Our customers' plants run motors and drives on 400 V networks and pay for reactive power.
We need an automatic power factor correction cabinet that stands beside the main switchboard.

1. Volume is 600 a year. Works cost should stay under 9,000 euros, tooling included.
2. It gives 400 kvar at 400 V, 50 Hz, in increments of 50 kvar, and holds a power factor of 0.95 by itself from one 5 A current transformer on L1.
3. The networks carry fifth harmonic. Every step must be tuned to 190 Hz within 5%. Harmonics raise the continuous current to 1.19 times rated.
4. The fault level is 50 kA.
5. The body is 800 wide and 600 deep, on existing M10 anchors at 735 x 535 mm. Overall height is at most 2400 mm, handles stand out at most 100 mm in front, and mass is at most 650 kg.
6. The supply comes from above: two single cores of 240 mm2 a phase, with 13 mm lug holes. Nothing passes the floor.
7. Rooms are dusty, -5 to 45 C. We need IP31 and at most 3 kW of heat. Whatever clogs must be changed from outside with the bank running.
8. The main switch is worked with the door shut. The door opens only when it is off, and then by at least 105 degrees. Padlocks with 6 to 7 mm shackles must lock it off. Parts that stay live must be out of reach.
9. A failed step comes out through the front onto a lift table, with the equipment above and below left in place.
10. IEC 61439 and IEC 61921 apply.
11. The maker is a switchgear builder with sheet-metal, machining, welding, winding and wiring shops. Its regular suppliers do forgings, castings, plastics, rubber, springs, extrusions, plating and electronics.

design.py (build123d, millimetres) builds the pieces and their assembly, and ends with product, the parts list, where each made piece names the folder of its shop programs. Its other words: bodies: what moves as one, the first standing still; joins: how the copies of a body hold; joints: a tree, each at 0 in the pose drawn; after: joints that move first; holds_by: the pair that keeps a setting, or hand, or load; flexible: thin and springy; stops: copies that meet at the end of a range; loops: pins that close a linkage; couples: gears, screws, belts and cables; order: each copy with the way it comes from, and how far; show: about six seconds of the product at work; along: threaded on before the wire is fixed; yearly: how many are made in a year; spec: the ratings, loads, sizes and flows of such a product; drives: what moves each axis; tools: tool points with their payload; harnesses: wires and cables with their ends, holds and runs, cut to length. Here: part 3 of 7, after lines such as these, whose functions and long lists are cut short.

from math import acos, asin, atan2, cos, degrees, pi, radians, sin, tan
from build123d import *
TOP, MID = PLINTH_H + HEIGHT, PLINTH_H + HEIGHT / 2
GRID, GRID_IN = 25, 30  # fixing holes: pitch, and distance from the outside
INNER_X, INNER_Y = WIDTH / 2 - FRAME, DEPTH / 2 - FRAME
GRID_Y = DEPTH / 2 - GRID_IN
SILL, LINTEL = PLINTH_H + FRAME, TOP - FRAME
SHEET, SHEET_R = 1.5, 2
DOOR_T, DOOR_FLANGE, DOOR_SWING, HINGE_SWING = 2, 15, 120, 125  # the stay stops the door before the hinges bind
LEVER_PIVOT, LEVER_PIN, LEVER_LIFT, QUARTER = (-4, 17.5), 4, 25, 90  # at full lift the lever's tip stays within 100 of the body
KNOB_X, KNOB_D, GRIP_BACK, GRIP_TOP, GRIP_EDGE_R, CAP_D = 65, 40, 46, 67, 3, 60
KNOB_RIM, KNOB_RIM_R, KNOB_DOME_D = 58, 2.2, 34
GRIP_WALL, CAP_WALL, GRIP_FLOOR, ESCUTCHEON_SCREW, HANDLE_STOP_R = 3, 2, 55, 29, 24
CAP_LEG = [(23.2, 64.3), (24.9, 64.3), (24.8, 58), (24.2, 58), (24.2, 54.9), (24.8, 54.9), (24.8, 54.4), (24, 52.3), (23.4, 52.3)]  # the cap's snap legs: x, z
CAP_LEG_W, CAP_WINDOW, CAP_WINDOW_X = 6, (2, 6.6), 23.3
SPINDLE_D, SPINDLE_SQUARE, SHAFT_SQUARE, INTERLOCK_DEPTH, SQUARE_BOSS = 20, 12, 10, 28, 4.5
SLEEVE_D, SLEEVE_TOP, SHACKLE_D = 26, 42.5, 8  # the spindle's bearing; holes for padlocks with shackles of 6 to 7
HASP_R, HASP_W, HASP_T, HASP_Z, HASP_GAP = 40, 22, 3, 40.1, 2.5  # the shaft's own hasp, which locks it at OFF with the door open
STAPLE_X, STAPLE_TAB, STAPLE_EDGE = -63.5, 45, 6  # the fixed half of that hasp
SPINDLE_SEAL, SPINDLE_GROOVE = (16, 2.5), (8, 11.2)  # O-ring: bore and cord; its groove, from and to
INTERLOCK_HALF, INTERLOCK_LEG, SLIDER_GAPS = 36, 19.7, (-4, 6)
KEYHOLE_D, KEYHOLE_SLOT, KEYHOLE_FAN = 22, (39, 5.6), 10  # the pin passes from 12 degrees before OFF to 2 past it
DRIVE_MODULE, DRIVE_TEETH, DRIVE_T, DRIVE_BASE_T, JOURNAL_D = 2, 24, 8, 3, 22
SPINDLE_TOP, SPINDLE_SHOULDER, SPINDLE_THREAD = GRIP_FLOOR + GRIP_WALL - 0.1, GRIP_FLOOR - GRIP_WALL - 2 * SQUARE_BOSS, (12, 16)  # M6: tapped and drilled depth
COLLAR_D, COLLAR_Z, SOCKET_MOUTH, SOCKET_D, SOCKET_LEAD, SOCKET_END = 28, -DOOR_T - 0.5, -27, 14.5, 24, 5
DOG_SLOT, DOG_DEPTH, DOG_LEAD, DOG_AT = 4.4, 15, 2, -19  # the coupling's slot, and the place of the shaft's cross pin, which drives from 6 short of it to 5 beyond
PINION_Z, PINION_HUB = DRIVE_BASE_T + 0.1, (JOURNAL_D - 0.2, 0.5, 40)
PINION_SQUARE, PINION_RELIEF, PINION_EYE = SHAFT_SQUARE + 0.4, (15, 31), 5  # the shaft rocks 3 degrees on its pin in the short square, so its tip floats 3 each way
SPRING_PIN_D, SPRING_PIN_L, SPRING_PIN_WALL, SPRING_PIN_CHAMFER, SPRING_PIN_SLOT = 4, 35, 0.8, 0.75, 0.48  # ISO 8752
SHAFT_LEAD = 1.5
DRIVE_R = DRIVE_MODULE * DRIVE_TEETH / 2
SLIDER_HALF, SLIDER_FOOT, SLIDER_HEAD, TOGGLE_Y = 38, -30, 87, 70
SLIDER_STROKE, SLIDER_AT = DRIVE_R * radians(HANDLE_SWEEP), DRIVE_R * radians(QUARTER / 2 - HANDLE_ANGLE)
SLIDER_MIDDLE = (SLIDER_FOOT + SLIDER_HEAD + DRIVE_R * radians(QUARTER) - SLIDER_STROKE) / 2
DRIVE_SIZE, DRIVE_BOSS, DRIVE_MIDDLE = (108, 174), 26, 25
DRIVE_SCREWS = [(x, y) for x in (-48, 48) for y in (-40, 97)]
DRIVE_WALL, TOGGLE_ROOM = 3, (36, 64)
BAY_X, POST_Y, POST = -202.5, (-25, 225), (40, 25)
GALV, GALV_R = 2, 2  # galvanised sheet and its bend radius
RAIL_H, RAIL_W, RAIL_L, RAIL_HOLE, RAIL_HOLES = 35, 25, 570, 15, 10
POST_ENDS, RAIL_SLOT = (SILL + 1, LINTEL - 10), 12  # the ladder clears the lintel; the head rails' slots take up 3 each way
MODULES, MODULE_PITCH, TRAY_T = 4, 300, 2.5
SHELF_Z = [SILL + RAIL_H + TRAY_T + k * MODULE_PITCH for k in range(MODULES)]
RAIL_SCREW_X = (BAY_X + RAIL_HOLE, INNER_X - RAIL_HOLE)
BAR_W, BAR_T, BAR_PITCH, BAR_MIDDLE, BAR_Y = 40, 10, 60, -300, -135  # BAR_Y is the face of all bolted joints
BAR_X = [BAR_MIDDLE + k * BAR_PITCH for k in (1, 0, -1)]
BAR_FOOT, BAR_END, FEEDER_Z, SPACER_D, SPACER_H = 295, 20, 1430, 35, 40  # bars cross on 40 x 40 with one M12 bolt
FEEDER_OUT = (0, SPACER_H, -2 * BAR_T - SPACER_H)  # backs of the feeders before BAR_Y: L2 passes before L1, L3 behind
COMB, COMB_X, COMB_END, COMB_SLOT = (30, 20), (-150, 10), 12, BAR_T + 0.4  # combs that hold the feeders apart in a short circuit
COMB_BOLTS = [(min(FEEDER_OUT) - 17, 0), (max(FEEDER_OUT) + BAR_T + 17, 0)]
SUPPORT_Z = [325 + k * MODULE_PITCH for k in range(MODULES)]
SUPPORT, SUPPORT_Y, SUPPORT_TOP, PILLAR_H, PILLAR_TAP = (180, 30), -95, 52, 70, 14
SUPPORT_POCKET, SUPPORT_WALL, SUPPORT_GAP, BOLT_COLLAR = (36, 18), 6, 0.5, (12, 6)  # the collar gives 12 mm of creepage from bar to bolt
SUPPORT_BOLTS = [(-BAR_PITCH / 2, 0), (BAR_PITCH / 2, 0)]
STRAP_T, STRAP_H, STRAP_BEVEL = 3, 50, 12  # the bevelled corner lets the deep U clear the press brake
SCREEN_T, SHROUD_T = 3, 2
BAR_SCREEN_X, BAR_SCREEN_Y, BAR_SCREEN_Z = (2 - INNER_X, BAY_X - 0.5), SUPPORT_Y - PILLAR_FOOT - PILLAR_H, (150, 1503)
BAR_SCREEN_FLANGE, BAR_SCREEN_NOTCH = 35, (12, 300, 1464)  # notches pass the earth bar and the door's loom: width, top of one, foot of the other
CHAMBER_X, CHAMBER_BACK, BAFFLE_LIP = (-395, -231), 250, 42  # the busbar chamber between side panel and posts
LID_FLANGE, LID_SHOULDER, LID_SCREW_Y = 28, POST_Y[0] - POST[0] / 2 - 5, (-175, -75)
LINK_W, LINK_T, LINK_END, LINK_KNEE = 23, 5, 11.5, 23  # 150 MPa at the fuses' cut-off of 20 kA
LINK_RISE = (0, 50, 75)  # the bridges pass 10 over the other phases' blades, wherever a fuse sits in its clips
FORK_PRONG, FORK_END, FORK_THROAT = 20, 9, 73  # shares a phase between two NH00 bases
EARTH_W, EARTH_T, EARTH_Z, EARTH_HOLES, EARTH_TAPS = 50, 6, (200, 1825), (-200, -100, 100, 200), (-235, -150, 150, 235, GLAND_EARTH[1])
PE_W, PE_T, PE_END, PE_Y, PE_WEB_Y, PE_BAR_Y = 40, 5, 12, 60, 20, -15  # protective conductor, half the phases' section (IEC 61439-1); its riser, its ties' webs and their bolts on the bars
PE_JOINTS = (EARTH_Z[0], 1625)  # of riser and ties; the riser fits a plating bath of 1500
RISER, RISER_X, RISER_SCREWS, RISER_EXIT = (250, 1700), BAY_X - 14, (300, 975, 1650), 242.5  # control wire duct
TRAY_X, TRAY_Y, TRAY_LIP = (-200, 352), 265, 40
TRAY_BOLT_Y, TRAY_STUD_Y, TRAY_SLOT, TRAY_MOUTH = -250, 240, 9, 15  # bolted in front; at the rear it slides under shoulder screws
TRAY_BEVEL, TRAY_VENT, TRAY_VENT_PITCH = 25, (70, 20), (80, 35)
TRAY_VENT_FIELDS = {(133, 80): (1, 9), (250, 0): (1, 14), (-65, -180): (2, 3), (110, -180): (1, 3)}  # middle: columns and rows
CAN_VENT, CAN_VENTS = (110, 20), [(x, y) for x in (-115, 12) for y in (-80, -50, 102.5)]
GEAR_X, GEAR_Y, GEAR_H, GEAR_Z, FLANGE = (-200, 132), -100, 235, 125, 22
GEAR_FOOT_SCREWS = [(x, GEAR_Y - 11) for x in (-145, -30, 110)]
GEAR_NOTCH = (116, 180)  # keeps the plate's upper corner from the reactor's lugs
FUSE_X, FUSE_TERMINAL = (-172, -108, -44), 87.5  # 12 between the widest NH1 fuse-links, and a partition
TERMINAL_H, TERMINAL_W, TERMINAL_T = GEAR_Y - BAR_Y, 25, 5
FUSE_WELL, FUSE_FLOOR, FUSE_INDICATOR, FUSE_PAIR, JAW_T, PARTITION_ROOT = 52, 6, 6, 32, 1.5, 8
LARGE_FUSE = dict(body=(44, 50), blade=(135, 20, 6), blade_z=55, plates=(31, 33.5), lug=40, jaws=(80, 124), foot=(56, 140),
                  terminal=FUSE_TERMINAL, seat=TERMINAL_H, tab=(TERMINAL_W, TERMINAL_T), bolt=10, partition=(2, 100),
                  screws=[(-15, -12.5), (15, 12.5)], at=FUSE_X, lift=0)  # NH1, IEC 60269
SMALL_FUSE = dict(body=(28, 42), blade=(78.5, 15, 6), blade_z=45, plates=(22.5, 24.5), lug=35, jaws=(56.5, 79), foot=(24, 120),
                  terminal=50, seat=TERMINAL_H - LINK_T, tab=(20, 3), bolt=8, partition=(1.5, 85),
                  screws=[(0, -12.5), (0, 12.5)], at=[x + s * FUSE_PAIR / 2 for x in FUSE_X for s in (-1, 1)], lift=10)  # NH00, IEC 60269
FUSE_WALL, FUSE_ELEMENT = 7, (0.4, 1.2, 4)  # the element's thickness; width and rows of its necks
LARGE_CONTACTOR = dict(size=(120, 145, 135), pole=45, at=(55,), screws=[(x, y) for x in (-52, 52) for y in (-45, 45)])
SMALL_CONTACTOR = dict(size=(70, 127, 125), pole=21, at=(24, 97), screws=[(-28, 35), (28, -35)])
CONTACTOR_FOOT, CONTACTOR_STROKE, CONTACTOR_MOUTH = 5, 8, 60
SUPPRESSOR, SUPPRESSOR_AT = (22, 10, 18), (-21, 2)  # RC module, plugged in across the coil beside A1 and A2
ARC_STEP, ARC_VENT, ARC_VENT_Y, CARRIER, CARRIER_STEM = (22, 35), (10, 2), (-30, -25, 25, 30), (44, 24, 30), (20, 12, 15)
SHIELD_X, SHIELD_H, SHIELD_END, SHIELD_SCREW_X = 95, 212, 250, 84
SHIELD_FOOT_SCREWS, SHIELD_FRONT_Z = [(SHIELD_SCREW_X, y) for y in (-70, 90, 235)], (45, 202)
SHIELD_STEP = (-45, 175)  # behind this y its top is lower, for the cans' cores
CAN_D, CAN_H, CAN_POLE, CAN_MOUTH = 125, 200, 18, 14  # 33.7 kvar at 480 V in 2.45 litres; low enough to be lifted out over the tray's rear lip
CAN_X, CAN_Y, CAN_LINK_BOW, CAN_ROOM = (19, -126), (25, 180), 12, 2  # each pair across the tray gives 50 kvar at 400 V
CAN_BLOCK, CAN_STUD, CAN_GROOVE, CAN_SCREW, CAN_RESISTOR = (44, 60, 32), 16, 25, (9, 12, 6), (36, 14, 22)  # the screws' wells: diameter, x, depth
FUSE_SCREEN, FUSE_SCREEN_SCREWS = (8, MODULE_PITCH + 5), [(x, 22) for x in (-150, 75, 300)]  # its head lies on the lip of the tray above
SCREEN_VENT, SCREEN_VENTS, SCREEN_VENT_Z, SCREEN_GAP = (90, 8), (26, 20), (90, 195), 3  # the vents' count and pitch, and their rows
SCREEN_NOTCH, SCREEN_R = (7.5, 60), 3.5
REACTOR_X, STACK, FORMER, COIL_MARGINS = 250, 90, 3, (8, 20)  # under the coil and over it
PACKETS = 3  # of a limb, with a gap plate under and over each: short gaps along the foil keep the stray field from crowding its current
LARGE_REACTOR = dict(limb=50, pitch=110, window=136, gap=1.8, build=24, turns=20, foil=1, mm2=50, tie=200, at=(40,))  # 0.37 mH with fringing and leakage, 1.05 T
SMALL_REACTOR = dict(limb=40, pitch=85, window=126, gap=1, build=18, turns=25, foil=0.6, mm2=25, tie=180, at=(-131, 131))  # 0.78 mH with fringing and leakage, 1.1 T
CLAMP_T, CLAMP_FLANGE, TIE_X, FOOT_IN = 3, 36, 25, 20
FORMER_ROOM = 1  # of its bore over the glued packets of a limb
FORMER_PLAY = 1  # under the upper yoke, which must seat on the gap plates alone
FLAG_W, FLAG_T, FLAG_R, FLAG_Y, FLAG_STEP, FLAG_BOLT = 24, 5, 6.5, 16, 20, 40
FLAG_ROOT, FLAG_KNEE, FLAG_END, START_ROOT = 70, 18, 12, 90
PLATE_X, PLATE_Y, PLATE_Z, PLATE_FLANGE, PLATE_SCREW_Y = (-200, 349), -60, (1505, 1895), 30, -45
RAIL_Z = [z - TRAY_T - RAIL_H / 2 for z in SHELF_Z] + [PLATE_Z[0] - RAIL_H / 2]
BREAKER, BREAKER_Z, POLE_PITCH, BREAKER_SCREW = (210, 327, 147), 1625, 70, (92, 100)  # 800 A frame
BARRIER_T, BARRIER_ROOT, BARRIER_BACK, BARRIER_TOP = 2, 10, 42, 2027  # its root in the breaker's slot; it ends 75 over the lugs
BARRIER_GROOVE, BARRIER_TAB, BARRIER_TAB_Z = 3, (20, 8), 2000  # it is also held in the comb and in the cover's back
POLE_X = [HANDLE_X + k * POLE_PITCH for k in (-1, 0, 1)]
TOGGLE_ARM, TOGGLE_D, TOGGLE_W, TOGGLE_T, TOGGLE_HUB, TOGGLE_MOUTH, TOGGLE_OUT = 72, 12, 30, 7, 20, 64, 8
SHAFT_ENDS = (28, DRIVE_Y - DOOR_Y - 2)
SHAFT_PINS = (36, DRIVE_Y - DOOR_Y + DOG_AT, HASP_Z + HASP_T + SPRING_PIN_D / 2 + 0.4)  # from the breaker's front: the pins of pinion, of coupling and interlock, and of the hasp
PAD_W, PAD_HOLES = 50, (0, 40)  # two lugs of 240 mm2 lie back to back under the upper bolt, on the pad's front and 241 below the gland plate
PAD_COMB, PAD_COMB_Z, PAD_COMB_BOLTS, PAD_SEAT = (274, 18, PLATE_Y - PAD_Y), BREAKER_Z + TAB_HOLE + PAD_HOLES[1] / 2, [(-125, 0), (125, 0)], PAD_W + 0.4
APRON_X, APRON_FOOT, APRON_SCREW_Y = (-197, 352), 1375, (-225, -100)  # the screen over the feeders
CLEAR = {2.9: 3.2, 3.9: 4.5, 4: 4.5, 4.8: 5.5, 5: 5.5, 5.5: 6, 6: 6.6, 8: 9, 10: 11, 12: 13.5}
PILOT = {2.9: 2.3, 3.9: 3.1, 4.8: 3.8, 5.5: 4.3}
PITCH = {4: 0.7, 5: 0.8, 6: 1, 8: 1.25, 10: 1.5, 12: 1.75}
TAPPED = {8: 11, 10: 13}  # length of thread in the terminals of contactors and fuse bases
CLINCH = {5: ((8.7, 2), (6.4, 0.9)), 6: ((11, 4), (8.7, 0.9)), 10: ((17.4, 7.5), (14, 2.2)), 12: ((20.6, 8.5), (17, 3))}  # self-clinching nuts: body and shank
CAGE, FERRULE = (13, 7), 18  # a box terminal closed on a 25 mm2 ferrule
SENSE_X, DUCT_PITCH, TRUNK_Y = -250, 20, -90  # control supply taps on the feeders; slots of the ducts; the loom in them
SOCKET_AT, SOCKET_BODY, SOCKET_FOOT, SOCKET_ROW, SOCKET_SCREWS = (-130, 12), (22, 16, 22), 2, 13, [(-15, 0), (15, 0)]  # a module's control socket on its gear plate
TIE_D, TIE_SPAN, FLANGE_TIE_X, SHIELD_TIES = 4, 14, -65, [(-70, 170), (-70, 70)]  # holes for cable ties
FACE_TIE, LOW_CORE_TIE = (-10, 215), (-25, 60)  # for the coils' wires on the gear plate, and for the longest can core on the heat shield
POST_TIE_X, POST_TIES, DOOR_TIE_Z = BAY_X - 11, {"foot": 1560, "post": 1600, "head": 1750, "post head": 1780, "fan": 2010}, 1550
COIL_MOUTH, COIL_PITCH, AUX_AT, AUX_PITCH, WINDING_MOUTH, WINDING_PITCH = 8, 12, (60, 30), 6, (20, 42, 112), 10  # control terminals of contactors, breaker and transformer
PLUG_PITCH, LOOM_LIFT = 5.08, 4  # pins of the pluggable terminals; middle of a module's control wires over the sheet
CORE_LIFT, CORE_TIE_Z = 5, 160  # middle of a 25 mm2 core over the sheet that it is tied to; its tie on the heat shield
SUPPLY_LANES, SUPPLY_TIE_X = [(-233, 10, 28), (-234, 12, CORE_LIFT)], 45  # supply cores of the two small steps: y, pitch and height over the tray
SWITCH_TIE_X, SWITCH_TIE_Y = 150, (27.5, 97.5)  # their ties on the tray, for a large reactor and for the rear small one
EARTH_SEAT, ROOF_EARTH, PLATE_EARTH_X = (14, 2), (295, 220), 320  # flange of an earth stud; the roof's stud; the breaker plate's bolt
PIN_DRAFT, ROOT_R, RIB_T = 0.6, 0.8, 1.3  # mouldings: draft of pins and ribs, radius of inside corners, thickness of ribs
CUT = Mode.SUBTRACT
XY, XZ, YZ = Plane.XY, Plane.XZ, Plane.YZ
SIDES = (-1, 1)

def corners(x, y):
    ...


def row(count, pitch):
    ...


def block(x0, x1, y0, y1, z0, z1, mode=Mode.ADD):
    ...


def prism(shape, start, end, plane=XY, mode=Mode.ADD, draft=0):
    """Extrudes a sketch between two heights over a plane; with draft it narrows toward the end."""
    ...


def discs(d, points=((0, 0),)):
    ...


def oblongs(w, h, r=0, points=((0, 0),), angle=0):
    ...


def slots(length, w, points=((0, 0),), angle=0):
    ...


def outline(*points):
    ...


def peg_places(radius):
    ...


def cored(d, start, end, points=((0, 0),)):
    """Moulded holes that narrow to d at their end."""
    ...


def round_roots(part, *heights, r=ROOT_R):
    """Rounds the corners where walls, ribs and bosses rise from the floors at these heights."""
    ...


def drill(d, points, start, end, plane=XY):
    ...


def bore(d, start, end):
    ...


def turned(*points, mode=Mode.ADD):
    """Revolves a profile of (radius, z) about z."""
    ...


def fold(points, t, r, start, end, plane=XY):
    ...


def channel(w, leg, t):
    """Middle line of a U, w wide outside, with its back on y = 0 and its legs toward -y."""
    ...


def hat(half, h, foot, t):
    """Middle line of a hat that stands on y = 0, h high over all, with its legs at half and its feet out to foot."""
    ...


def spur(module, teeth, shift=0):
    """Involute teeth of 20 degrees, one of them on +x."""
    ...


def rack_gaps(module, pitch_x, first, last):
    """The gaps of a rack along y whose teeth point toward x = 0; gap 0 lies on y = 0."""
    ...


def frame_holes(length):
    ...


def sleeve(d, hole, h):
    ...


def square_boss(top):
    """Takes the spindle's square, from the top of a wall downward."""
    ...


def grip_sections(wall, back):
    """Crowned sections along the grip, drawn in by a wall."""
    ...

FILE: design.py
def knob(wall, back):
    """A domed end of the grip, drawn in by a wall."""
    r, rim = KNOB_D / 2 - wall, KNOB_RIM - wall
    with BuildPart() as part:
        with BuildSketch(YZ) as profile:
            Polygon((0, back), (r, back), (r - 0.3, rim), (0, rim), align=None)
            fillet(profile.vertices().sort_by_distance((r, rim))[0], ROOT_R if wall else KNOB_RIM_R)
            with Locations((0, rim - 1)):
                Ellipse(KNOB_DOME_D / 2 - 0.75 * wall, GRIP_TOP - KNOB_RIM + 1)
            split(bisect_by=YZ)
        revolve(axis=Axis.Z)
    return part.part


def cap_windows():
    return oblongs(*CAP_WINDOW, 0, [(s * CAP_WINDOW_X, 0) for s in SIDES])


def make_handle_grip():
    knobs, below, seat = [(s * KNOB_X, 0) for s in SIDES], GRIP_BACK - 1, GRIP_FLOOR + GRIP_WALL
    with BuildPart() as hollow:
        loft(grip_sections(GRIP_WALL, below))
        prism(discs(CAP_D + 2 * GRIP_WALL), GRIP_TOP, GRIP_FLOOR, mode=CUT, draft=3)
        add([Pos(at) * knob(GRIP_WALL, below) for at in knobs])
    with BuildPart() as part:
        loft(grip_sections(0, GRIP_BACK))
        add([Pos(at) * knob(0, GRIP_BACK) for at in knobs])
        add(hollow.part, mode=CUT)
        prism(discs(CAP_D + 0.6), GRIP_TOP + 1, seat, mode=CUT, draft=1)
        square_boss(seat)
        prism(cap_windows(), GRIP_FLOOR, seat, mode=CUT)
    return part.part


def make_handle_cap():
    """Its hooks are pressed in from behind the grip to take it off."""
    seat, above = GRIP_FLOOR + GRIP_WALL, GRIP_TOP + 1
    with BuildPart() as hollow:
        loft(grip_sections(CAP_WALL, GRIP_BACK))
        prism(discs(CAP_D - 2 * CAP_WALL), seat - 1, above, mode=Mode.INTERSECT, draft=1)
    with BuildPart() as part:
        loft(grip_sections(0, GRIP_BACK))
        prism(discs(CAP_D), seat, above, mode=Mode.INTERSECT, draft=1)
        add(hollow.part, mode=CUT)
        prism(Sketch([outline(*[(s * x, z) for x, z in CAP_LEG]) for s in SIDES]), -CAP_LEG_W / 2, CAP_LEG_W / 2, XZ)
    return part.part


def make_handle_coupling():
    """The handle's spindle. As the door shuts its funnel centres the drive shaft, and its slot takes the shaft's cross pin."""
    r, collar, lead, (start, end), groove = SPINDLE_D / 2, COLLAR_D / 2, SOCKET_LEAD / 2, SPINDLE_GROOVE, SPINDLE_SEAL[0] / 2
    vee = DOG_SLOT / 2 + DOG_LEAD
    with BuildPart() as part:
        turned((0, SPINDLE_SHOULDER), (r, SPINDLE_SHOULDER), (r, end), (groove, end), (groove, start), (r, start),
               (r, COLLAR_Z), (collar, COLLAR_Z), (collar, SOCKET_MOUTH), (lead, SOCKET_MOUTH), (0, SOCKET_MOUTH + lead))
        prism(oblongs(SPINDLE_SQUARE, SPINDLE_SQUARE), SPINDLE_SHOULDER, SPINDLE_TOP)
        bore(SOCKET_D, SOCKET_MOUTH, SOCKET_END)
        prism(oblongs(2 * COLLAR_D, DOG_SLOT), SOCKET_MOUTH, SOCKET_MOUTH + DOG_DEPTH, mode=CUT)
        prism(outline((-vee, SOCKET_MOUTH), (vee, SOCKET_MOUTH), (0, SOCKET_MOUTH + vee)), -COLLAR_D, COLLAR_D, YZ, CUT)
        for d, depth in zip((6, 6 - PITCH[6]), SPINDLE_THREAD):  # M6
            bore(d, SPINDLE_TOP - depth, SPINDLE_TOP)
    return part.part


def make_interlock_plate():
    """Reaches behind the shaft's cross pin, which passes the keyhole only at OFF: the door is barred at ON, and at RESET where the handle is padlocked."""
    half, back = INTERLOCK_HALF, INTERLOCK_DEPTH + GALV
    with BuildPart() as part:
        fold([(x, -DOOR_T - z) for x, z in hat(INTERLOCK_LEG, back - DOOR_T, half, GALV)], GALV, GALV_R, -half, half, XZ)
        bore(KEYHOLE_D, -back, 0)
        for turn in (QUARTER - KEYHOLE_FAN, QUARTER):
            prism(slots(*KEYHOLE_SLOT, angle=turn), -back, 0, mode=CUT)
        drill(CLEAR[3.9], corners(ESCUTCHEON_SCREW, ESCUTCHEON_SCREW), -DOOR_T - GALV, 0)
    return part.part


def make_drive_shaft():
    with BuildPart() as part:
        prism(oblongs(SHAFT_SQUARE, SHAFT_SQUARE), *SHAFT_ENDS)
        chamfer(part.edges().group_by(Axis.Z)[-1], SHAFT_LEAD)
        drill(SPRING_PIN_D, [(0, z) for z in SHAFT_PINS], -SHAFT_SQUARE, SHAFT_SQUARE, YZ)
    return part.part


def make_shaft_hasp():
    with BuildPart() as part:
        prism(slots(HASP_R + HASP_W, HASP_W, [(0, HASP_R / 2)], 90), 0, HASP_T)
        prism(oblongs(SHAFT_SQUARE + 0.3, SHAFT_SQUARE + 0.3), 0, HASP_T, mode=CUT)
        drill(SHACKLE_D, [(0, HASP_R)], 0, HASP_T)
    return part.part


def make_hasp_staple():
    """Held by the drive's two left screws; at OFF the hasp's hole lies over its own."""
    t, (x, low), (_, high), edge = HASP_T, *DRIVE_SCREWS[:2], STAPLE_EDGE
    foot, top, tip = DRIVE_BASE_T + DRIVE_WALL + t / 2, HASP_Z - HASP_GAP - t / 2, HASP_W / 2 - HASP_R
    with BuildPart() as part:
        fold([(x + edge, foot), (STAPLE_X, foot), (STAPLE_X, top - 1.5 * t)], t, t, -high - 2 * edge, 2 * edge - low, XZ)
        fold([(STAPLE_X, foot + 2 * t), (STAPLE_X, top), (tip, top)], t, t, HASP_W / 2 - STAPLE_TAB, HASP_W / 2, XZ)
        drill(CLEAR[5], DRIVE_SCREWS[:2], 0, foot + t)
        drill(SHACKLE_D, [(-HASP_R, 0)], top - t, top + t)
    return part.part


def make_drive_pinion():
    (d, foot, top), (relief, end) = PINION_HUB, PINION_RELIEF
    with BuildPart() as part:
        prism(spur(DRIVE_MODULE, DRIVE_TEETH), PINION_Z, PINION_Z + DRIVE_T)
        prism(discs(d), foot, top)
        prism(oblongs(PINION_SQUARE, PINION_SQUARE), foot, top, mode=CUT)
        turned((0, foot), (relief / 2, foot), (relief / 2, end), (0, end + relief / 2 * tan(radians(20))), mode=CUT)
        drill(PINION_EYE, [(0, SHAFT_PINS[0])], -d, d, YZ)
    return part.part

def make_drive_slider():
    tips, chin = DRIVE_MODULE - DRIVE_R, 2 * TOGGLE_Y - SLIDER_HEAD
    with BuildPart() as part:
        prism(outline((-SLIDER_HALF, SLIDER_FOOT), (tips, SLIDER_FOOT), (tips, chin), (SLIDER_HALF, chin), (SLIDER_HALF, SLIDER_HEAD), (-SLIDER_HALF, SLIDER_HEAD)), 0, DRIVE_T)
        fillet(part.edges().filter_by(Axis.Z), 3)
        prism(oblongs(TOGGLE_ROOM[0] + 2, TOGGLE_D + 0.4, 3, [(0, TOGGLE_Y)]), 0, DRIVE_T, mode=CUT)
        prism(rack_gaps(DRIVE_MODULE, -DRIVE_R, *SLIDER_GAPS), 0, DRIVE_T, mode=CUT)
    return part.part


def make_drive_base():
    with BuildPart() as part:
        prism(oblongs(*DRIVE_SIZE, 5, [(0, DRIVE_MIDDLE)]), 0, DRIVE_BASE_T)
        bore(JOURNAL_D, 0, DRIVE_BASE_T)
        prism(oblongs(*TOGGLE_ROOM, 3, [(0, TOGGLE_Y)]), 0, DRIVE_BASE_T, mode=CUT)
        drill(CLEAR[5], DRIVE_SCREWS, 0, DRIVE_BASE_T)
    return part.part


def make_drive_cover():
    """Its walls guide the slider and end its stroke."""
    w, length, roof = 2 * SLIDER_HALF + 0.6, SLIDER_HEAD - SLIDER_FOOT + SLIDER_STROKE + 0.2, DRIVE_T + 0.4
    t, middle, toggle = DRIVE_WALL, [(0, SLIDER_MIDDLE)], [(0, TOGGLE_Y)]
    with BuildPart() as part:
        prism(oblongs(*DRIVE_SIZE, 5, [(0, DRIVE_MIDDLE)]), 0, t)
        prism(oblongs(w + 2 * t, length + 2 * t, 4, middle), t, roof + t, draft=1)
        fillet(part.faces().sort_by(Axis.Z)[-1].edges(), t)
        prism(discs(JOURNAL_D + 2 * t), roof + t, DRIVE_BOSS, draft=1)
        prism(oblongs(*(size + 2 * t for size in TOGGLE_ROOM), 5, toggle), roof + t, roof + 2 * t, draft=1)  # room for the toggle's tip
        prism(oblongs(w, length, 1.5, middle), 0, roof, mode=CUT, draft=PIN_DRAFT)
        prism(oblongs(*TOGGLE_ROOM, 2, toggle), roof, roof + t, mode=CUT, draft=1)
        round_roots(part, t, roof + t)
        round_roots(part, roof, r=ROOT_R / 2)
        cored(JOURNAL_D, roof, DRIVE_BOSS)
        drill(CLEAR[5], DRIVE_SCREWS, 0, t)
    return part.part


# ======== Bay and busbars

def rail_channel():
    """A channel along y with its back on x = 0."""
    with BuildPart() as part:
        fold([(-y, x) for x, y in channel(RAIL_H, RAIL_W, GALV)], GALV, GALV_R, -RAIL_L / 2, RAIL_L / 2, XZ)
        drill(CLEAR[5.5], [(RAIL_HOLE, s * GRID_Y) for s in SIDES], -RAIL_H, RAIL_H)
        drill(PILOT[5.5], [(RAIL_HOLE, PLATE_SCREW_Y)], -RAIL_H, RAIL_H)
    return part.part


def rail_holes():
    return [(y, 0) for y in (-GRID_Y, *row(RAIL_HOLES, 2 * GRID), GRID_Y)]


def make_bay_rail():
    with BuildPart() as part:
        add(rail_channel())
        drill(CLEAR[5.5], rail_holes(), 0, GALV, YZ)
        drill(CLEAR[8], [(PE_Y, 0)], 0, GALV, YZ)
        for d, places in ((CLEAR[8], [TRAY_BOLT_Y]), (CLEAR[6], [TRAY_STUD_Y]), (PILOT[5.5], APRON_SCREW_Y)):
            drill(d, [(RAIL_HOLE, y) for y in places], -RAIL_H, RAIL_H)
    return part.part


def make_head_rail():
    """Set on its slots against the lintels, or down on the breaker plate."""
    with BuildPart() as part:
        add(rail_channel())
        prism(slots(RAIL_SLOT, CLEAR[5.5], rail_holes(), 90), 0, GALV, YZ, CUT)
    return part.part


def make_bay_post():
    with BuildPart() as part:
        fold([(y, x) for x, y in channel(*POST, GALV)], GALV, GALV_R, *(z - MID for z in POST_ENDS))
        drill(PILOT[5.5], [(0, z) for z in frame_holes(LINTEL - SILL)], -GALV, 0, YZ)
        drill(PILOT[3.9], [(RISER_X - BAY_X, z - MID) for z in RISER_SCREWS], -POST[0], 0, XZ)
        drill(TIE_D, [(POST_TIE_X - BAY_X, z - MID) for z in POST_TIES.values()], 0, POST[0], XZ)
    return part.part


def make_busbar_bracket():
    """A strap from the earth riser and the front post to the rear upright; origin behind the middle of the support."""
    left, right, t = -INNER_X - BAR_MIDDLE, BAY_X - BAR_MIDDLE, STRAP_T
    post, riser, upright = (y - SUPPORT_Y for y in (POST_Y[0], PE_Y, GRID_Y))
    with BuildPart() as part:
        fold([(left + t / 2, upright + GRID / 2), (left + t / 2, STRAP_BEVEL), (left + STRAP_BEVEL, t / 2), (right + t / 2, t / 2), (right + t / 2, riser + PE_END)],
             t, t, -STRAP_H / 2, STRAP_H / 2)
        drill(CLEAR[5.5], [(upright, z) for z in row(2, GRID)], left, left + t, YZ)
        drill(CLEAR[5.5], [(post, z) for z in row(2, GRID)], right, right + t, YZ)
        drill(CLEAR[8], [(riser, 0)], right, right + t, YZ)
        drill(CLEAR[6], SUPPORT_BOLTS, -t, 0, XZ)
    return part.part


def make_air_baffle():
    """Lies on a busbar bracket, whose middle is z = 0, and turns the air from the busbar chamber through the modules."""
    (left, right), t, lip, seat = CHAMBER_X, SHEET, SUPPORT_Y + STRAP_T, STRAP_H / 2
    with BuildPart() as part:
        fold([(lip + t / 2, seat - BAFFLE_LIP), (lip + t / 2, seat + t / 2), (CHAMBER_BACK, seat + t / 2)], t, SHEET_R, STRAP_BEVEL + STRAP_T - INNER_X, right, YZ)
        block(left, right, lip + 2 * t + SHEET_R, CHAMBER_BACK, seat, seat + t)
        drill(CLEAR[6], [(BAR_MIDDLE + x, z) for x, z in SUPPORT_BOLTS], -lip - t, -lip, XZ)
    return part.part


def bar_clamp(back, seat, joint):
    """Half a busbar support, from its back to the joint, with a seat for each bar. The cap's collars shroud the bolts and enter the lower half."""
    collar, reach = BOLT_COLLAR
    bars, floor = [(x, 0) for x in row(3, BAR_PITCH)], seat + (SUPPORT_WALL if back > seat else -SUPPORT_WALL)
    with BuildPart() as part:
        prism(oblongs(*SUPPORT, 4), joint, back, draft=1)
        prism(oblongs(BAR_W + 0.6, 2 * SUPPORT[1], 0, bars), joint, seat, mode=CUT, draft=1)
        prism(oblongs(*SUPPORT_POCKET, 3, bars), back, floor, mode=CUT, draft=1)
        round_roots(part, floor, r=2)
        if back > joint:
            prism(discs(collar, SUPPORT_BOLTS), joint, joint - reach, draft=1)
        else:
            prism(discs(collar + 2 * SUPPORT_GAP, SUPPORT_BOLTS), joint, joint - reach, mode=CUT, draft=1)
        cored(CLEAR[6], joint - reach, back, SUPPORT_BOLTS)
    return part.part


def make_busbar_support():
    face = SUPPORT_Y - BAR_Y
    return bar_clamp(0, face - BAR_T, face - BAR_T / 2)


def make_busbar_cap():
    face = SUPPORT_Y - BAR_Y
    return bar_clamp(SUPPORT_TOP, face, face - BAR_T / 2 + SUPPORT_GAP)


def flat_bar(w, t, start, end, holes):
    """Bar along x; holes maps each diameter to its places."""
    with BuildPart() as part:
        block(start, end, -w / 2, w / 2, 0, t)
        for d, places in holes.items():
            drill(d, [(x, 0) for x in places], 0, t)
    return part.part


def make_busbar():
    taps = [z + GEAR_Z + FUSE_TERMINAL - FEEDER_Z for z in SHELF_Z]
    return flat_bar(BAR_W, BAR_T, BAR_FOOT - FEEDER_Z, BAR_END, {CLEAR[12]: [0], CLINCH[10][1][0]: taps})


def feeder(phase):
    span = POLE_X[phase] - BAR_X[phase]
    return flat_bar(BAR_W, BAR_T, -BAR_END, span + BAR_END, {CLEAR[12]: [0, span], **({6: [SENSE_X - BAR_X[phase]]} if phase else {})})  # the small hole is M6


def make_feeder_l1():
    return feeder(0)


def make_feeder_l2():
    return feeder(1)


def make_feeder_l3():
    return feeder(2)


def make_feeder_spacer():
    return sleeve(SPACER_D, CLEAR[12], SPACER_H)


def make_feeder_comb():
    """Lies across the three feeders, whose edges bear on z = 0."""
    (w, h), (start, _), (end, _) = COMB, *COMB_BOLTS
    with BuildPart() as part:
        block(start - COMB_END, end + COMB_END, -w / 2, w / 2, -h / 2, h / 2)
        prism(oblongs(COMB_SLOT, w, 0, [(x + BAR_T / 2, 0) for x in FEEDER_OUT]), 0, h / 2, mode=CUT)
        drill(CLEAR[6], COMB_BOLTS, -h / 2, h / 2)
    return part.part


def make_incoming_pad():
    return flat_bar(PAD_W, BAR_T, -BAR_END, PAD_HOLES[-1] + BAR_END, {CLINCH[12][1][0]: PAD_HOLES})


def make_pad_comb():
    """On the breaker plate behind the incoming pads, which lie between its teeth; its front is z = 0."""
    length, w, h = PAD_COMB
    with BuildPart() as part:
        prism(oblongs(length, w), -h, 0)
        prism(oblongs(PAD_SEAT, w, 0, [(x, 0) for x in row(3, POLE_PITCH)]), -BAR_T, 0, mode=CUT)
        prism(oblongs(BARRIER_T + 0.4, w, 0, [(x, 0) for x in row(2, POLE_PITCH)]), -BARRIER_GROOVE, 0, mode=CUT)
        drill(CLEAR[8], PAD_COMB_BOLTS, -h, 0)
    return part.part


def make_earth_bar():
    with BuildPart() as part:
        add(flat_bar(EARTH_W, EARTH_T, -RAIL_L / 2, RAIL_L / 2, {13: EARTH_HOLES, CLEAR[10]: [PE_BAR_Y], 6: EARTH_TAPS}))  # the small holes are M6
        drill(CLEAR[6], corners(GRID_Y, GRID / 2), 0, EARTH_T)
    return part.part


def make_earth_riser():
    return flat_bar(PE_W, PE_T, RAIL_Z[0] - PE_END, PE_JOINTS[1] + PE_W / 2, {CLEAR[8]: RAIL_Z + SUPPORT_Z, CLEAR[10]: PE_JOINTS})


def earth_tie(riser, bar, *onward, drop=0):
    """From the riser to an earth bar; riser and bar are the x of its two palms, of which the first reaches down by drop."""
    with BuildPart() as part:
        fold([(riser, PE_Y + PE_W / 2), (riser, PE_WEB_Y), (bar, PE_WEB_Y), *onward], PE_T, PE_T, -PE_W / 2, PE_W / 2)
        prism(oblongs(PE_W, PE_W + drop, 0, [(PE_Y, -drop / 2)]), riser - PE_T / 2, riser + PE_T / 2, YZ)
        for x, at in ((riser, (PE_Y, -drop)), (bar, (PE_BAR_Y, 0))):
            drill(CLEAR[10], [at], x - PE_T, x + PE_T, YZ)
    return part.part


def make_lower_earth_tie():
    bar = EARTH_T + PE_T / 2 - INNER_X
    return earth_tie(BAY_X - 1.5 * PE_T, bar, (bar, PE_BAR_Y - PE_W / 2))


def make_upper_earth_tie():
    """It goes on to the back of the breaker plate."""
    bar, plate = INNER_X - EARTH_T - PE_T / 2, PLATE_Y + GALV + PE_T / 2
    with BuildPart() as part:
        add(earth_tie(BAY_X + PE_T / 2, bar, (bar, plate), (PLATE_EARTH_X - PE_END, plate), drop=EARTH_Z[1] - PE_JOINTS[1]))
        drill(CLEAR[8], [(PLATE_EARTH_X, 0)], -plate - PE_T, PE_T - plate, XZ)
    return part.part


def link(span, rise, far_bolt):
    """Copper strap from x = 0 to span that bridges the joints of the phases between its ends."""
    low, high = LINK_T / 2, rise + LINK_T / 2
    bridge = [(LINK_KNEE, low), (LINK_KNEE, high), (span - LINK_KNEE, high), (span - LINK_KNEE, low)] if rise else []
    with BuildPart() as part:
        fold([(-LINK_END, low), *bridge, (span + LINK_END, low)], LINK_T, LINK_T, -LINK_W / 2, LINK_W / 2, XZ)
        bore(CLEAR[10], 0, LINK_T)
        drill(CLEAR[far_bolt], [(span, 0)], 0, LINK_T)
    return part.part


def tap_link(phase):
    return link(FUSE_X[phase] - BAR_X[phase], LINK_RISE[phase], 10)


def fuse_link(phase):
    pole = LARGE_CONTACTOR["at"][0] + (1 - phase) * LARGE_CONTACTOR["pole"]
    return link(pole - FUSE_X[phase], LINK_RISE[2 - phase], 8)


def make_tap_link_l1():
    return tap_link(0)


def make_tap_link_l2():
    return tap_link(1)


def make_tap_link_l3():
    return tap_link(2)


def make_contactor_link_l1():
    return fuse_link(0)


def make_contactor_link_l2():
    return fuse_link(1)


def make_contactor_link_l3():
    return fuse_link(2)


def make_fuse_fork():
    """From a tap link to the upper terminals of two NH00 bases."""
    terminal, w = SMALL_FUSE["lift"] + SMALL_FUSE["terminal"], FUSE_PAIR + FORK_PRONG
    foot, head = terminal - FORK_END, FUSE_TERMINAL + LINK_W / 2
    with BuildPart() as part:
        prism(oblongs(w, head - foot, 3, [(0, (foot + head) / 2)]), 0, LINK_T)
        prism(slots(2 * FORK_THROAT, FUSE_PAIR - FORK_PRONG, angle=90), 0, LINK_T, mode=CUT)
        drill(CLEAR[8], [(x, terminal) for x in row(2, FUSE_PAIR)], 0, LINK_T)
        drill(CLEAR[10], [(0, FUSE_TERMINAL)], 0, LINK_T)
    return part.part


def make_busbar_screen():
    """Its flanges reach forward to the upright and to the modules' screens."""
    (left, right), (foot, head), (notch, low, high), t = BAR_SCREEN_X, BAR_SCREEN_Z, BAR_SCREEN_NOTCH, SHROUD_T
    with BuildPart() as part:
        fold([((left + right) / 2 + x, y) for x, y in channel(right - left, BAR_SCREEN_FLANGE, t)], t, 2 * t, *BAR_SCREEN_Z)
        block(left, left + notch, -BAR_SCREEN_FLANGE, 0, foot, low, CUT)
        block(right - 4 * t, right, -BAR_SCREEN_FLANGE, 0, high, head, CUT)
        drill(8, [(BAR_MIDDLE + x, z) for x, _ in SUPPORT_BOLTS for z in SUPPORT_Z], 0, t, XZ)
    return part.part


def make_busbar_lid():
    """Lies on the busbar screen, z = 0; its skirt shuts the chamber behind the feeders, down to the top baffle."""
    (left, right), t, front, back = CHAMBER_X, SHROUD_T, BAR_SCREEN_Y - SHROUD_T, POST_Y[0]
    skirt = SUPPORT_Z[-1] + STRAP_H / 2 + SHEET - BAR_SCREEN_Z[1]
    with BuildPart() as part:
        fold([(front, t / 2), (back, t / 2), (back, skirt)], t, 2 * t, left, right, YZ)
        fold([(left, t / 2), (BAY_X - t / 2, t / 2), (BAY_X - t / 2, -LID_FLANGE)], t, 2 * t, -LID_SHOULDER, -BAR_SCREEN_Y - SCREEN_GAP, XZ)
        block(left, BAY_X - 4 * t, front, LID_SHOULDER, 0, t)
        drill(CLEAR[5.5], [(y, RAIL_Z[-1] - BAR_SCREEN_Z[1]) for y in LID_SCREW_Y], BAY_X - t, BAY_X, YZ)
    return part.part


# ======== Module

def reactor_feet(size, y):
    return [(REACTOR_X + u, y + v) for u, v in corners(STACK / 2 + TIE_X, size["pitch"] - FOOT_IN)]


def make_module_tray():
    """Drilled for one large reactor or two small ones."""
    (left, right), t, (lane, pitch, _) = TRAY_X, TRAY_T, SUPPLY_LANES[1]
    vents = [Vector(middle) + spot.position for middle, counts in TRAY_VENT_FIELDS.items() for spot in GridLocations(*TRAY_VENT_PITCH, *counts)]
    heel = TRAY_Y - 3 * t
    with BuildPart() as part:
        fold([(y, -z - t) for y, z in channel(2 * TRAY_Y, TRAY_LIP + t, t)], t, t, left, right, YZ)
        for x, stud, s in zip(TRAY_X, RAIL_SCREW_X, (1, -1)):
            prism(outline((x, TRAY_LIP - TRAY_BEVEL), (x, TRAY_LIP), (x + s * TRAY_BEVEL, TRAY_LIP)), 0, TRAY_Y, XZ, CUT)
            block(x, x + s * TRAY_BEVEL, heel, TRAY_Y, -t, TRAY_LIP, CUT)
            prism(slots(2 * (heel - TRAY_STUD_Y + 1) + TRAY_SLOT, TRAY_SLOT, [(stud, heel)], 90), -t, 0, mode=CUT)
            prism(outline((stud - TRAY_MOUTH / 2, heel), (stud + TRAY_MOUTH / 2, heel), (stud, TRAY_STUD_Y)), -t, 0, mode=CUT)
        prism(slots(*TRAY_VENT, vents) + slots(*CAN_VENT, CAN_VENTS) + slots(*CAN_VENT, [(sum(CAN_X) / 2, y) for y in CAN_Y], 90), -t, 0, mode=CUT)
        drill(CLEAR[8], [(x, TRAY_BOLT_Y) for x in RAIL_SCREW_X], -t, 0)
        drill(13, [(x, y) for x in CAN_X for y in CAN_Y], -t, 0)
        drill(TIE_D, [(SUPPLY_TIE_X, lane + v) for v in row(4, pitch)] + [(SWITCH_TIE_X + u, y) for y in SWITCH_TIE_Y for u in row(2, TIE_SPAN)], -t, 0)
        drill(CLEAR[8], [p for size in (LARGE_REACTOR, SMALL_REACTOR) for y in size["at"] for p in reactor_feet(size, y)], -t, 0)
        drill(CLEAR[5], GEAR_FOOT_SCREWS + SHIELD_FOOT_SCREWS, -t, 0)
        drill(CLINCH[5][1][0], FUSE_SCREEN_SCREWS, TRAY_Y - t, TRAY_Y, XZ)
    return part.part


def make_gear_plate():
    """Carries fuses and contactors on its face, y = 0."""
    t = GALV
    contactors = [(x + u, GEAR_Z + v) for size in (LARGE_CONTACTOR, SMALL_CONTACTOR) for x in size["at"] for u, v in size["screws"]]
    cores = [SMALL_CONTACTOR["at"][0] + u for u in row(4, SMALL_CONTACTOR["pole"])]
    with BuildPart() as part:
        fold([(t - FLANGE, t / 2), (t / 2, t / 2), (t / 2, GEAR_H - t / 2), (FLANGE, GEAR_H - t / 2)], t, GALV_R, *GEAR_X, YZ)
        block(GEAR_NOTCH[0], GEAR_X[1], 0, FLANGE, GEAR_NOTCH[1], GEAR_H, CUT)
        drill(CLEAR[5], [(x, y - GEAR_Y) for x, y in GEAR_FOOT_SCREWS], 0, t)
        drill(PILOT[5.5], [(x + u, GEAR_Z + size["lift"] + v) for size in (LARGE_FUSE, SMALL_FUSE) for x in size["at"] for u, v in size["screws"]], -t, 0, XZ)
        drill(PILOT[4.8], contactors + [(SHIELD_SCREW_X, z) for z in SHIELD_FRONT_Z], -t, 0, XZ)
        drill(PILOT[2.9], [Vector(SOCKET_AT) + Vector(p) for p in SOCKET_SCREWS], GEAR_H - t, GEAR_H)
        drill(TIE_D, [(x, SOCKET_AT[1]) for x in (FLANGE_TIE_X, *cores)], GEAR_H - t, GEAR_H)
        drill(TIE_D, [(FACE_TIE[0], FACE_TIE[1] + v) for v in row(2, TIE_SPAN)], -t, 0, XZ)
    return part.part


def make_heat_shield():
    """Stands between reactor and capacitors and braces the gear plate."""
    t, front, hole = SHEET, GEAR_Y + GALV, SHIELD_SCREW_X - SHIELD_X
    with BuildPart() as part:
        fold([(-FLANGE, t / 2), (0, t / 2), (0, SHIELD_H)], t, SHEET_R, -SHIELD_END, -front - t - SHEET_R, XZ)
        fold([(3 - FLANGE, front + t / 2), (0, front + t / 2), (0, SHIELD_END)], t, SHEET_R, t + SHEET_R, SHIELD_H)
        block(-t, t, SHIELD_STEP[0], SHIELD_END, SHIELD_STEP[1], SHIELD_H, CUT)
        drill(CLEAR[5], [(hole, y) for _, y in SHIELD_FOOT_SCREWS], 0, t)
        drill(CAN_D + 2 * CAN_ROOM, [(CAN_X[0] - SHIELD_X, y) for y in CAN_Y], 0, t)
        drill(CLEAR[4.8], [(hole, z) for z in SHIELD_FRONT_Z], -front - t, -front, XZ)
        drill(TIE_D, [(y + u, z) for y, z in SHIELD_TIES for u in row(2, TIE_SPAN)], -t, t, YZ)
        drill(TIE_D, [(y + u, CORE_TIE_Z) for y in CAN_Y for u in row(4, CAN_POLE)] + [(LOW_CORE_TIE[0], LOW_CORE_TIE[1] + v) for v in row(2, TIE_SPAN)], -t, t, YZ)
    return part.part


def make_module_screen():
    """Shuts the whole front of a module; its corners are notched for the rails above and for the door's keeper."""
    (left, right), (foot, head) = TRAY_X, FUSE_SCREEN
    middle, rail_foot = (left + right) / 2, MODULE_PITCH - TRAY_T - RAIL_H
    with BuildPart() as part:
        with BuildSketch() as blank:
            add(oblongs(right - left, head - foot, 0, [(middle, (foot + head) / 2)]))
            add(oblongs(2 * (RAIL_W + SCREEN_GAP), 2 * (head - rail_foot + SCREEN_GAP), 0, [(BAY_X, head), (INNER_X, head)]), mode=CUT)
            add(oblongs(2 * SCREEN_NOTCH[0], 2 * SCREEN_NOTCH[1], 0, [(right, foot)]), mode=CUT)
            fillet(blank.vertices(), SCREEN_R)
        extrude(amount=SCREEN_T)
        prism(slots(*SCREEN_VENT, [(middle + x, z) for x in row(*SCREEN_VENTS) for z in SCREEN_VENT_Z], 90), 0, SCREEN_T, mode=CUT)
        drill(CLEAR[5.5], FUSE_SCREEN_SCREWS, 0, SCREEN_T)
    return part.part


def make_module_socket():
    """Takes a 3-way plug, pitch 5.08, from -x, and wires from +x."""
    w, d, h = SOCKET_BODY
    with BuildPart() as part:
        prism(oblongs(w + d, d, 2), 0, SOCKET_FOOT)
        prism(oblongs(w, d), 0, h)
        prism(oblongs(d - 1.2, 7, 0, [(0, SOCKET_ROW)]), -w / 2, 8 - w / 2, YZ, CUT)
        prism(oblongs(3.2, 4, 0, [(y, SOCKET_ROW) for y in row(3, PLUG_PITCH)]), w / 2 - 7, w / 2, YZ, CUT)
        drill(3.6, [(w / 2 - 4, y) for y in row(3, PLUG_PITCH)], h - 3, h)
        drill(CLEAR[2.9], SOCKET_SCREWS, 0, SOCKET_FOOT)
    return part.part


def fuse_base(size):
    """NH base, IEC 60269, with its jaws spread by the fuse's blades."""
    (_, h, t), (tab_w, tab_t), (inner, outer) = size["blade"], size["tab"], size["jaws"]
    z, seat, terminal, bolt, grip = size["blade_z"], size["seat"], size["terminal"], size["bolt"], (t + JAW_T) / 2
    jaw = [(5.5, z + h - 0.3), (grip, z + h - 4), (grip, z + 5), (8, z - 4), (8, seat + JAW_T / 2)]
    with BuildPart() as contact:
        block(-tab_w / 2, tab_w / 2, inner / 2, terminal + tab_w / 2, seat - tab_t, seat)
        prism(discs(1.7 * bolt, [(0, terminal)]), seat - TAPPED[bolt], seat)
        fold(jaw + [(-x, z) for x, z in jaw[::-1]], JAW_T, 2, -outer / 2, -inner / 2, XZ)
    with BuildPart() as part:
        prism(oblongs(*size["foot"], 6), 0, seat - tab_t)
        prism(oblongs(size["foot"][0], FUSE_WELL), FUSE_FLOOR, seat, mode=CUT)
        drill(7, {(s * x, y) for x, y in size["screws"] for s in SIDES}, 0, FUSE_FLOOR)
        with PolarLocations(0, 2):
            add(contact.part)
        drill(bolt, peg_places(terminal), seat - 2 * bolt, seat)  # tapped
    return part.part


def fuse_partition(size):
    """Its root keys two bases together."""
    length, (t, h) = size["foot"][1], size["partition"]
    with BuildPart() as part:
        prism(oblongs(t, length), 0, h)
        fillet(part.edges().filter_by(Axis.X).group_by(Axis.Z)[-1], 6)
        prism(oblongs(PARTITION_ROOT, length), 0, FUSE_FLOOR)
    return part.part


def fuse_section(size, wall):
    return oblongs(*(across - 2 * wall for across in size["body"]), 4, [(0, size["blade_z"] + size["blade"][1] / 2 + 1)])


def fuse_body(size):
    """Ceramic body of an NH fuse-link, IEC 60269; it is filled with quartz sand."""
    with BuildPart() as part:
        prism(fuse_section(size, 0) - fuse_section(size, FUSE_WALL), -size["plates"][0], size["plates"][0], XZ)
        with Locations(part.faces().sort_by(Axis.Z)[-1]):
            Hole(FUSE_INDICATOR / 2, 1)
    return part.part


def fuse_blade(size):
    """The fuse-link's end plates with their blades and grip lugs, and the notched element between them."""
    (span, h, t), (inner, outer), (element_t, neck, rows), z, head = size["blade"], size["plates"], FUSE_ELEMENT, size["blade_z"], 10
    with BuildPart() as part:
        prism(oblongs(span / 2 - inner, h, 2, [(span / 4 + inner / 2, z + h / 2)]), -t / 2, t / 2, YZ)
        prism(fuse_section(size, 0), -outer, -inner, XZ)
        block(-t / 2, t / 2, inner, outer, z + h, z + size["lug"])
        block(-head / 2, head / 2, inner, outer, z + size["lug"], z + size["lug"] + head)
        mirror(about=XZ)
        block(-element_t / 2, element_t / 2, -inner, inner, z, z + h)
        drill(h / 3 - neck, [(y, z + h / 2 + v) for y in row(rows, 2 * inner / (rows + 1)) for v in row(3, h / 3)], -t, t, YZ)
    return part.part


def contactor(kind):
    (w, h, d), (ledge, rise), poles = kind["size"], ARC_STEP, row(3, kind["pole"])
    with BuildPart() as part:
        prism(oblongs(w, h, 3), 0, d - rise)
        prism(oblongs(w, h - 2 * ledge, 3), d - rise, d)  # arc chamber
        chamfer(part.edges().group_by(Axis.Z)[-1], 2)
        prism(oblongs(24, 14, 3, [(x + (5 if x > 0 else -5), y) for x, y in kind["screws"]]), CONTACTOR_FOOT, d, mode=CUT)
        drill(CLEAR[4.8], kind["screws"], 0, CONTACTOR_FOOT)
        prism(oblongs(*ARC_VENT, 0, [(x, y) for x in row(2, w / 4) for y in ARC_VENT_Y]), d - 3, d, mode=CUT)
        for (across, along, depth), top in ((CARRIER, d - CARRIER_STEM[2]), (CARRIER_STEM, d)):
            prism(oblongs(across + 0.4, along + 0.4), d - depth - CONTACTOR_STROKE, top, mode=CUT)
        prism(oblongs(6, 16, 0, [(x, h / 2) for x in row(2, COIL_PITCH)]), COIL_MOUTH - 2.5, COIL_MOUTH + 2.5, mode=CUT)  # A1 and A2
        prism(oblongs(SUPPRESSOR[0], 2 * SUPPRESSOR[1], 1, [(SUPPRESSOR_AT[0], h / 2)]), SUPPRESSOR_AT[1], SUPPRESSOR_AT[1] + SUPPRESSOR[2])
        if kind is LARGE_CONTACTOR:
            prism(oblongs(TERMINAL_W, 20, 0, [(x, s * h / 2) for x in poles for s in SIDES]), TERMINAL_H - TERMINAL_T, TERMINAL_H, mode=CUT)
        else:
            prism(oblongs(CAGE[0], 32, 0, [(x, s * h / 2) for x in poles for s in SIDES]), CONTACTOR_MOUTH - CAGE[1] / 2, CONTACTOR_MOUTH + CAGE[1] / 2, mode=CUT)
            drill(9, [(x, s * (h - ledge) / 2) for x in poles for s in SIDES], d - rise - 10, d)
    return part.part


def make_large_contactor():
    return contactor(LARGE_CONTACTOR)


def make_small_contactor():
    return contactor(SMALL_CONTACTOR)


def make_armature():
    """The contact carrier, whose stem shows in the contactor's front, z = 0."""
    with BuildPart() as part:
        prism(oblongs(*CARRIER[:2]), -CARRIER[2], -CARRIER_STEM[2])
        prism(oblongs(*CARRIER_STEM[:2]), -CARRIER_STEM[2], 0)
    return part.part


def make_contactor_terminal():
    with BuildPart() as part:
        block(-TERMINAL_W / 2, TERMINAL_W / 2, LARGE_CONTACTOR["size"][1] / 2 - 10, FUSE_TERMINAL + 11, TERMINAL_H - TERMINAL_T, TERMINAL_H)
        prism(discs(14, [(0, FUSE_TERMINAL)]), TERMINAL_H - TAPPED[8], TERMINAL_H)
        drill(8, [(0, FUSE_TERMINAL)], 0, TERMINAL_H)
    return part.part

def make_capacitor():
    """Can with the expansion groove of its overpressure break, a seamed lid and an M12 stud."""
    r, groove = CAN_D / 2, CAN_H - CAN_GROOVE
    with BuildPart() as part:
        turned((0, 0), (r - 3, 0), (r, 3), (r, groove - 3), (r - 4, groove), (r, groove + 3), (r, CAN_H - 4), (r + 2, CAN_H - 4),
               (r + 2, CAN_H + 2), (r - 2, CAN_H + 2), (r - 2, CAN_H), (0, CAN_H))
        prism(discs(12), -CAN_STUD, 0)
    return part.part


def make_capacitor_terminal():
    """Each pole has a cage on either side, so that the next can is looped on; the discharge resistors sit in the block's end."""
    (w, length, h), (well, x, depth), poles = CAN_BLOCK, CAN_SCREW, row(3, CAN_POLE)
    with BuildPart() as part:
        prism(oblongs(w, length, 3), CAN_H, CAN_H + h)
        prism(oblongs(CAN_RESISTOR[0], 2 * CAN_RESISTOR[1], 2, [(0, length / 2)]), CAN_H + h - CAN_RESISTOR[2], CAN_H + h)
        for s in SIDES:
            prism(oblongs(*CAGE, 0, [(y, CAN_H + CAN_MOUTH) for y in poles]), s * (w / 2 - FERRULE), s * w / 2, YZ, CUT)
            drill(well, [(s * x, y) for y in poles], CAN_H + h - depth, CAN_H + h)
    return part.part


# ======== Detuning reactors: three limbs along y, sheets square to x

def yoke(size):
    with BuildPart() as part:
        prism(oblongs(2 * size["pitch"] + size["limb"], size["limb"]), -STACK / 2, STACK / 2, YZ)
        drill(CLEAR[8], [(s * size["pitch"], 0) for s in SIDES], -STACK / 2, STACK / 2, YZ)
    return part.part


def core_block(size, h):
    with BuildPart() as part:
        prism(oblongs(STACK, size["limb"]), 0, h)
    return part.part


def packet_height(size):
    return (size["window"] - (PACKETS + 1) * size["gap"]) / PACKETS


def former(size):
    with BuildPart() as part:
        prism(oblongs(STACK + 2 * FORMER, size["limb"] + 2 * FORMER, FORMER), 0, size["window"] - FORMER_PLAY)
        prism(oblongs(STACK + FORMER_ROOM, size["limb"] + FORMER_ROOM, 0.5), 0, size["window"], mode=CUT)
    return part.part


def coil(size):
    """Its eye is longer than the former by the start flag that is wound in."""
    out, h, middle = FORMER + size["build"], size["window"] - sum(COIL_MARGINS), [(-FLAG_T / 2, 0)]
    with BuildPart() as part:
        prism(oblongs(STACK + FLAG_T + 2 * out, size["limb"] + 2 * out, out, middle), 0, h)
        prism(oblongs(STACK + FLAG_T + 2 * FORMER, size["limb"] + 2 * FORMER, FORMER, middle), 0, h, mode=CUT)
    return part.part


def yoke_clamp(size):
    """A channel along y with its back on the yoke; the lower pair are the feet, and the same holes in the upper pair take lifting hooks."""
    a, pitch = size["limb"], size["pitch"]
    with BuildPart() as part:
        fold([(-y, x) for x, y in channel(a, CLAMP_FLANGE, CLAMP_T)], CLAMP_T, CLAMP_T, -pitch - a / 2, pitch + a / 2, XZ)
        drill(CLEAR[8], [(s * pitch, 0) for s in SIDES], 0, CLAMP_T, YZ)
        drill(CLEAR[6], [(TIE_X, s * pitch / 2) for s in SIDES], -a, a)
        drill(CLEAR[8], [(TIE_X, s * (pitch - FOOT_IN)) for s in SIDES], -a, 0)
    return part.part


def make_large_yoke():
    return yoke(LARGE_REACTOR)


def make_small_yoke():
    return yoke(SMALL_REACTOR)


def make_large_limb():
    return core_block(LARGE_REACTOR, packet_height(LARGE_REACTOR))


def make_small_limb():
    return core_block(SMALL_REACTOR, packet_height(SMALL_REACTOR))


def make_large_gap_plate():
    return core_block(LARGE_REACTOR, LARGE_REACTOR["gap"])


def make_small_gap_plate():
    return core_block(SMALL_REACTOR, SMALL_REACTOR["gap"])


def make_large_former():
    return former(LARGE_REACTOR)


def make_small_former():
    return former(SMALL_REACTOR)


def make_large_coil():
    return coil(LARGE_REACTOR)


def make_small_coil():
    return coil(SMALL_REACTOR)


def make_large_yoke_clamp():
    return yoke_clamp(LARGE_REACTOR)


def make_small_yoke_clamp():
    return yoke_clamp(SMALL_REACTOR)


def start_flag(size):
    """Cold-welded to the foil's start; origin on the former, at the coil's upper edge. It crosses over the turns and steps aside."""
    t, half, level = FLAG_T, FLAG_W / 2, FLAG_R + FLAG_T / 2
    root, palm = -t / 2, -1.5 * t - size["build"] - FLAG_STEP
    inner, outer = root - level - 1, palm + level + 1
    with BuildPart() as part:
        fold([(root, -START_ROOT), (root, level), (inner, level)], t, FLAG_R, -half, half, XZ)
        prism(outline((inner, -half), (inner, half), (outer, half - FLAG_Y), (outer, -half - FLAG_Y)), FLAG_R, FLAG_R + t)
        fold([(outer, level), (palm, level), (palm, FLAG_BOLT + FLAG_END)], t, FLAG_R, FLAG_Y - half, FLAG_Y + half, XZ)
        drill(CLEAR[8], [(-FLAG_Y, FLAG_BOLT)], palm - t, palm + t, YZ)
    return part.part


def make_large_start_flag():
    return start_flag(LARGE_REACTOR)
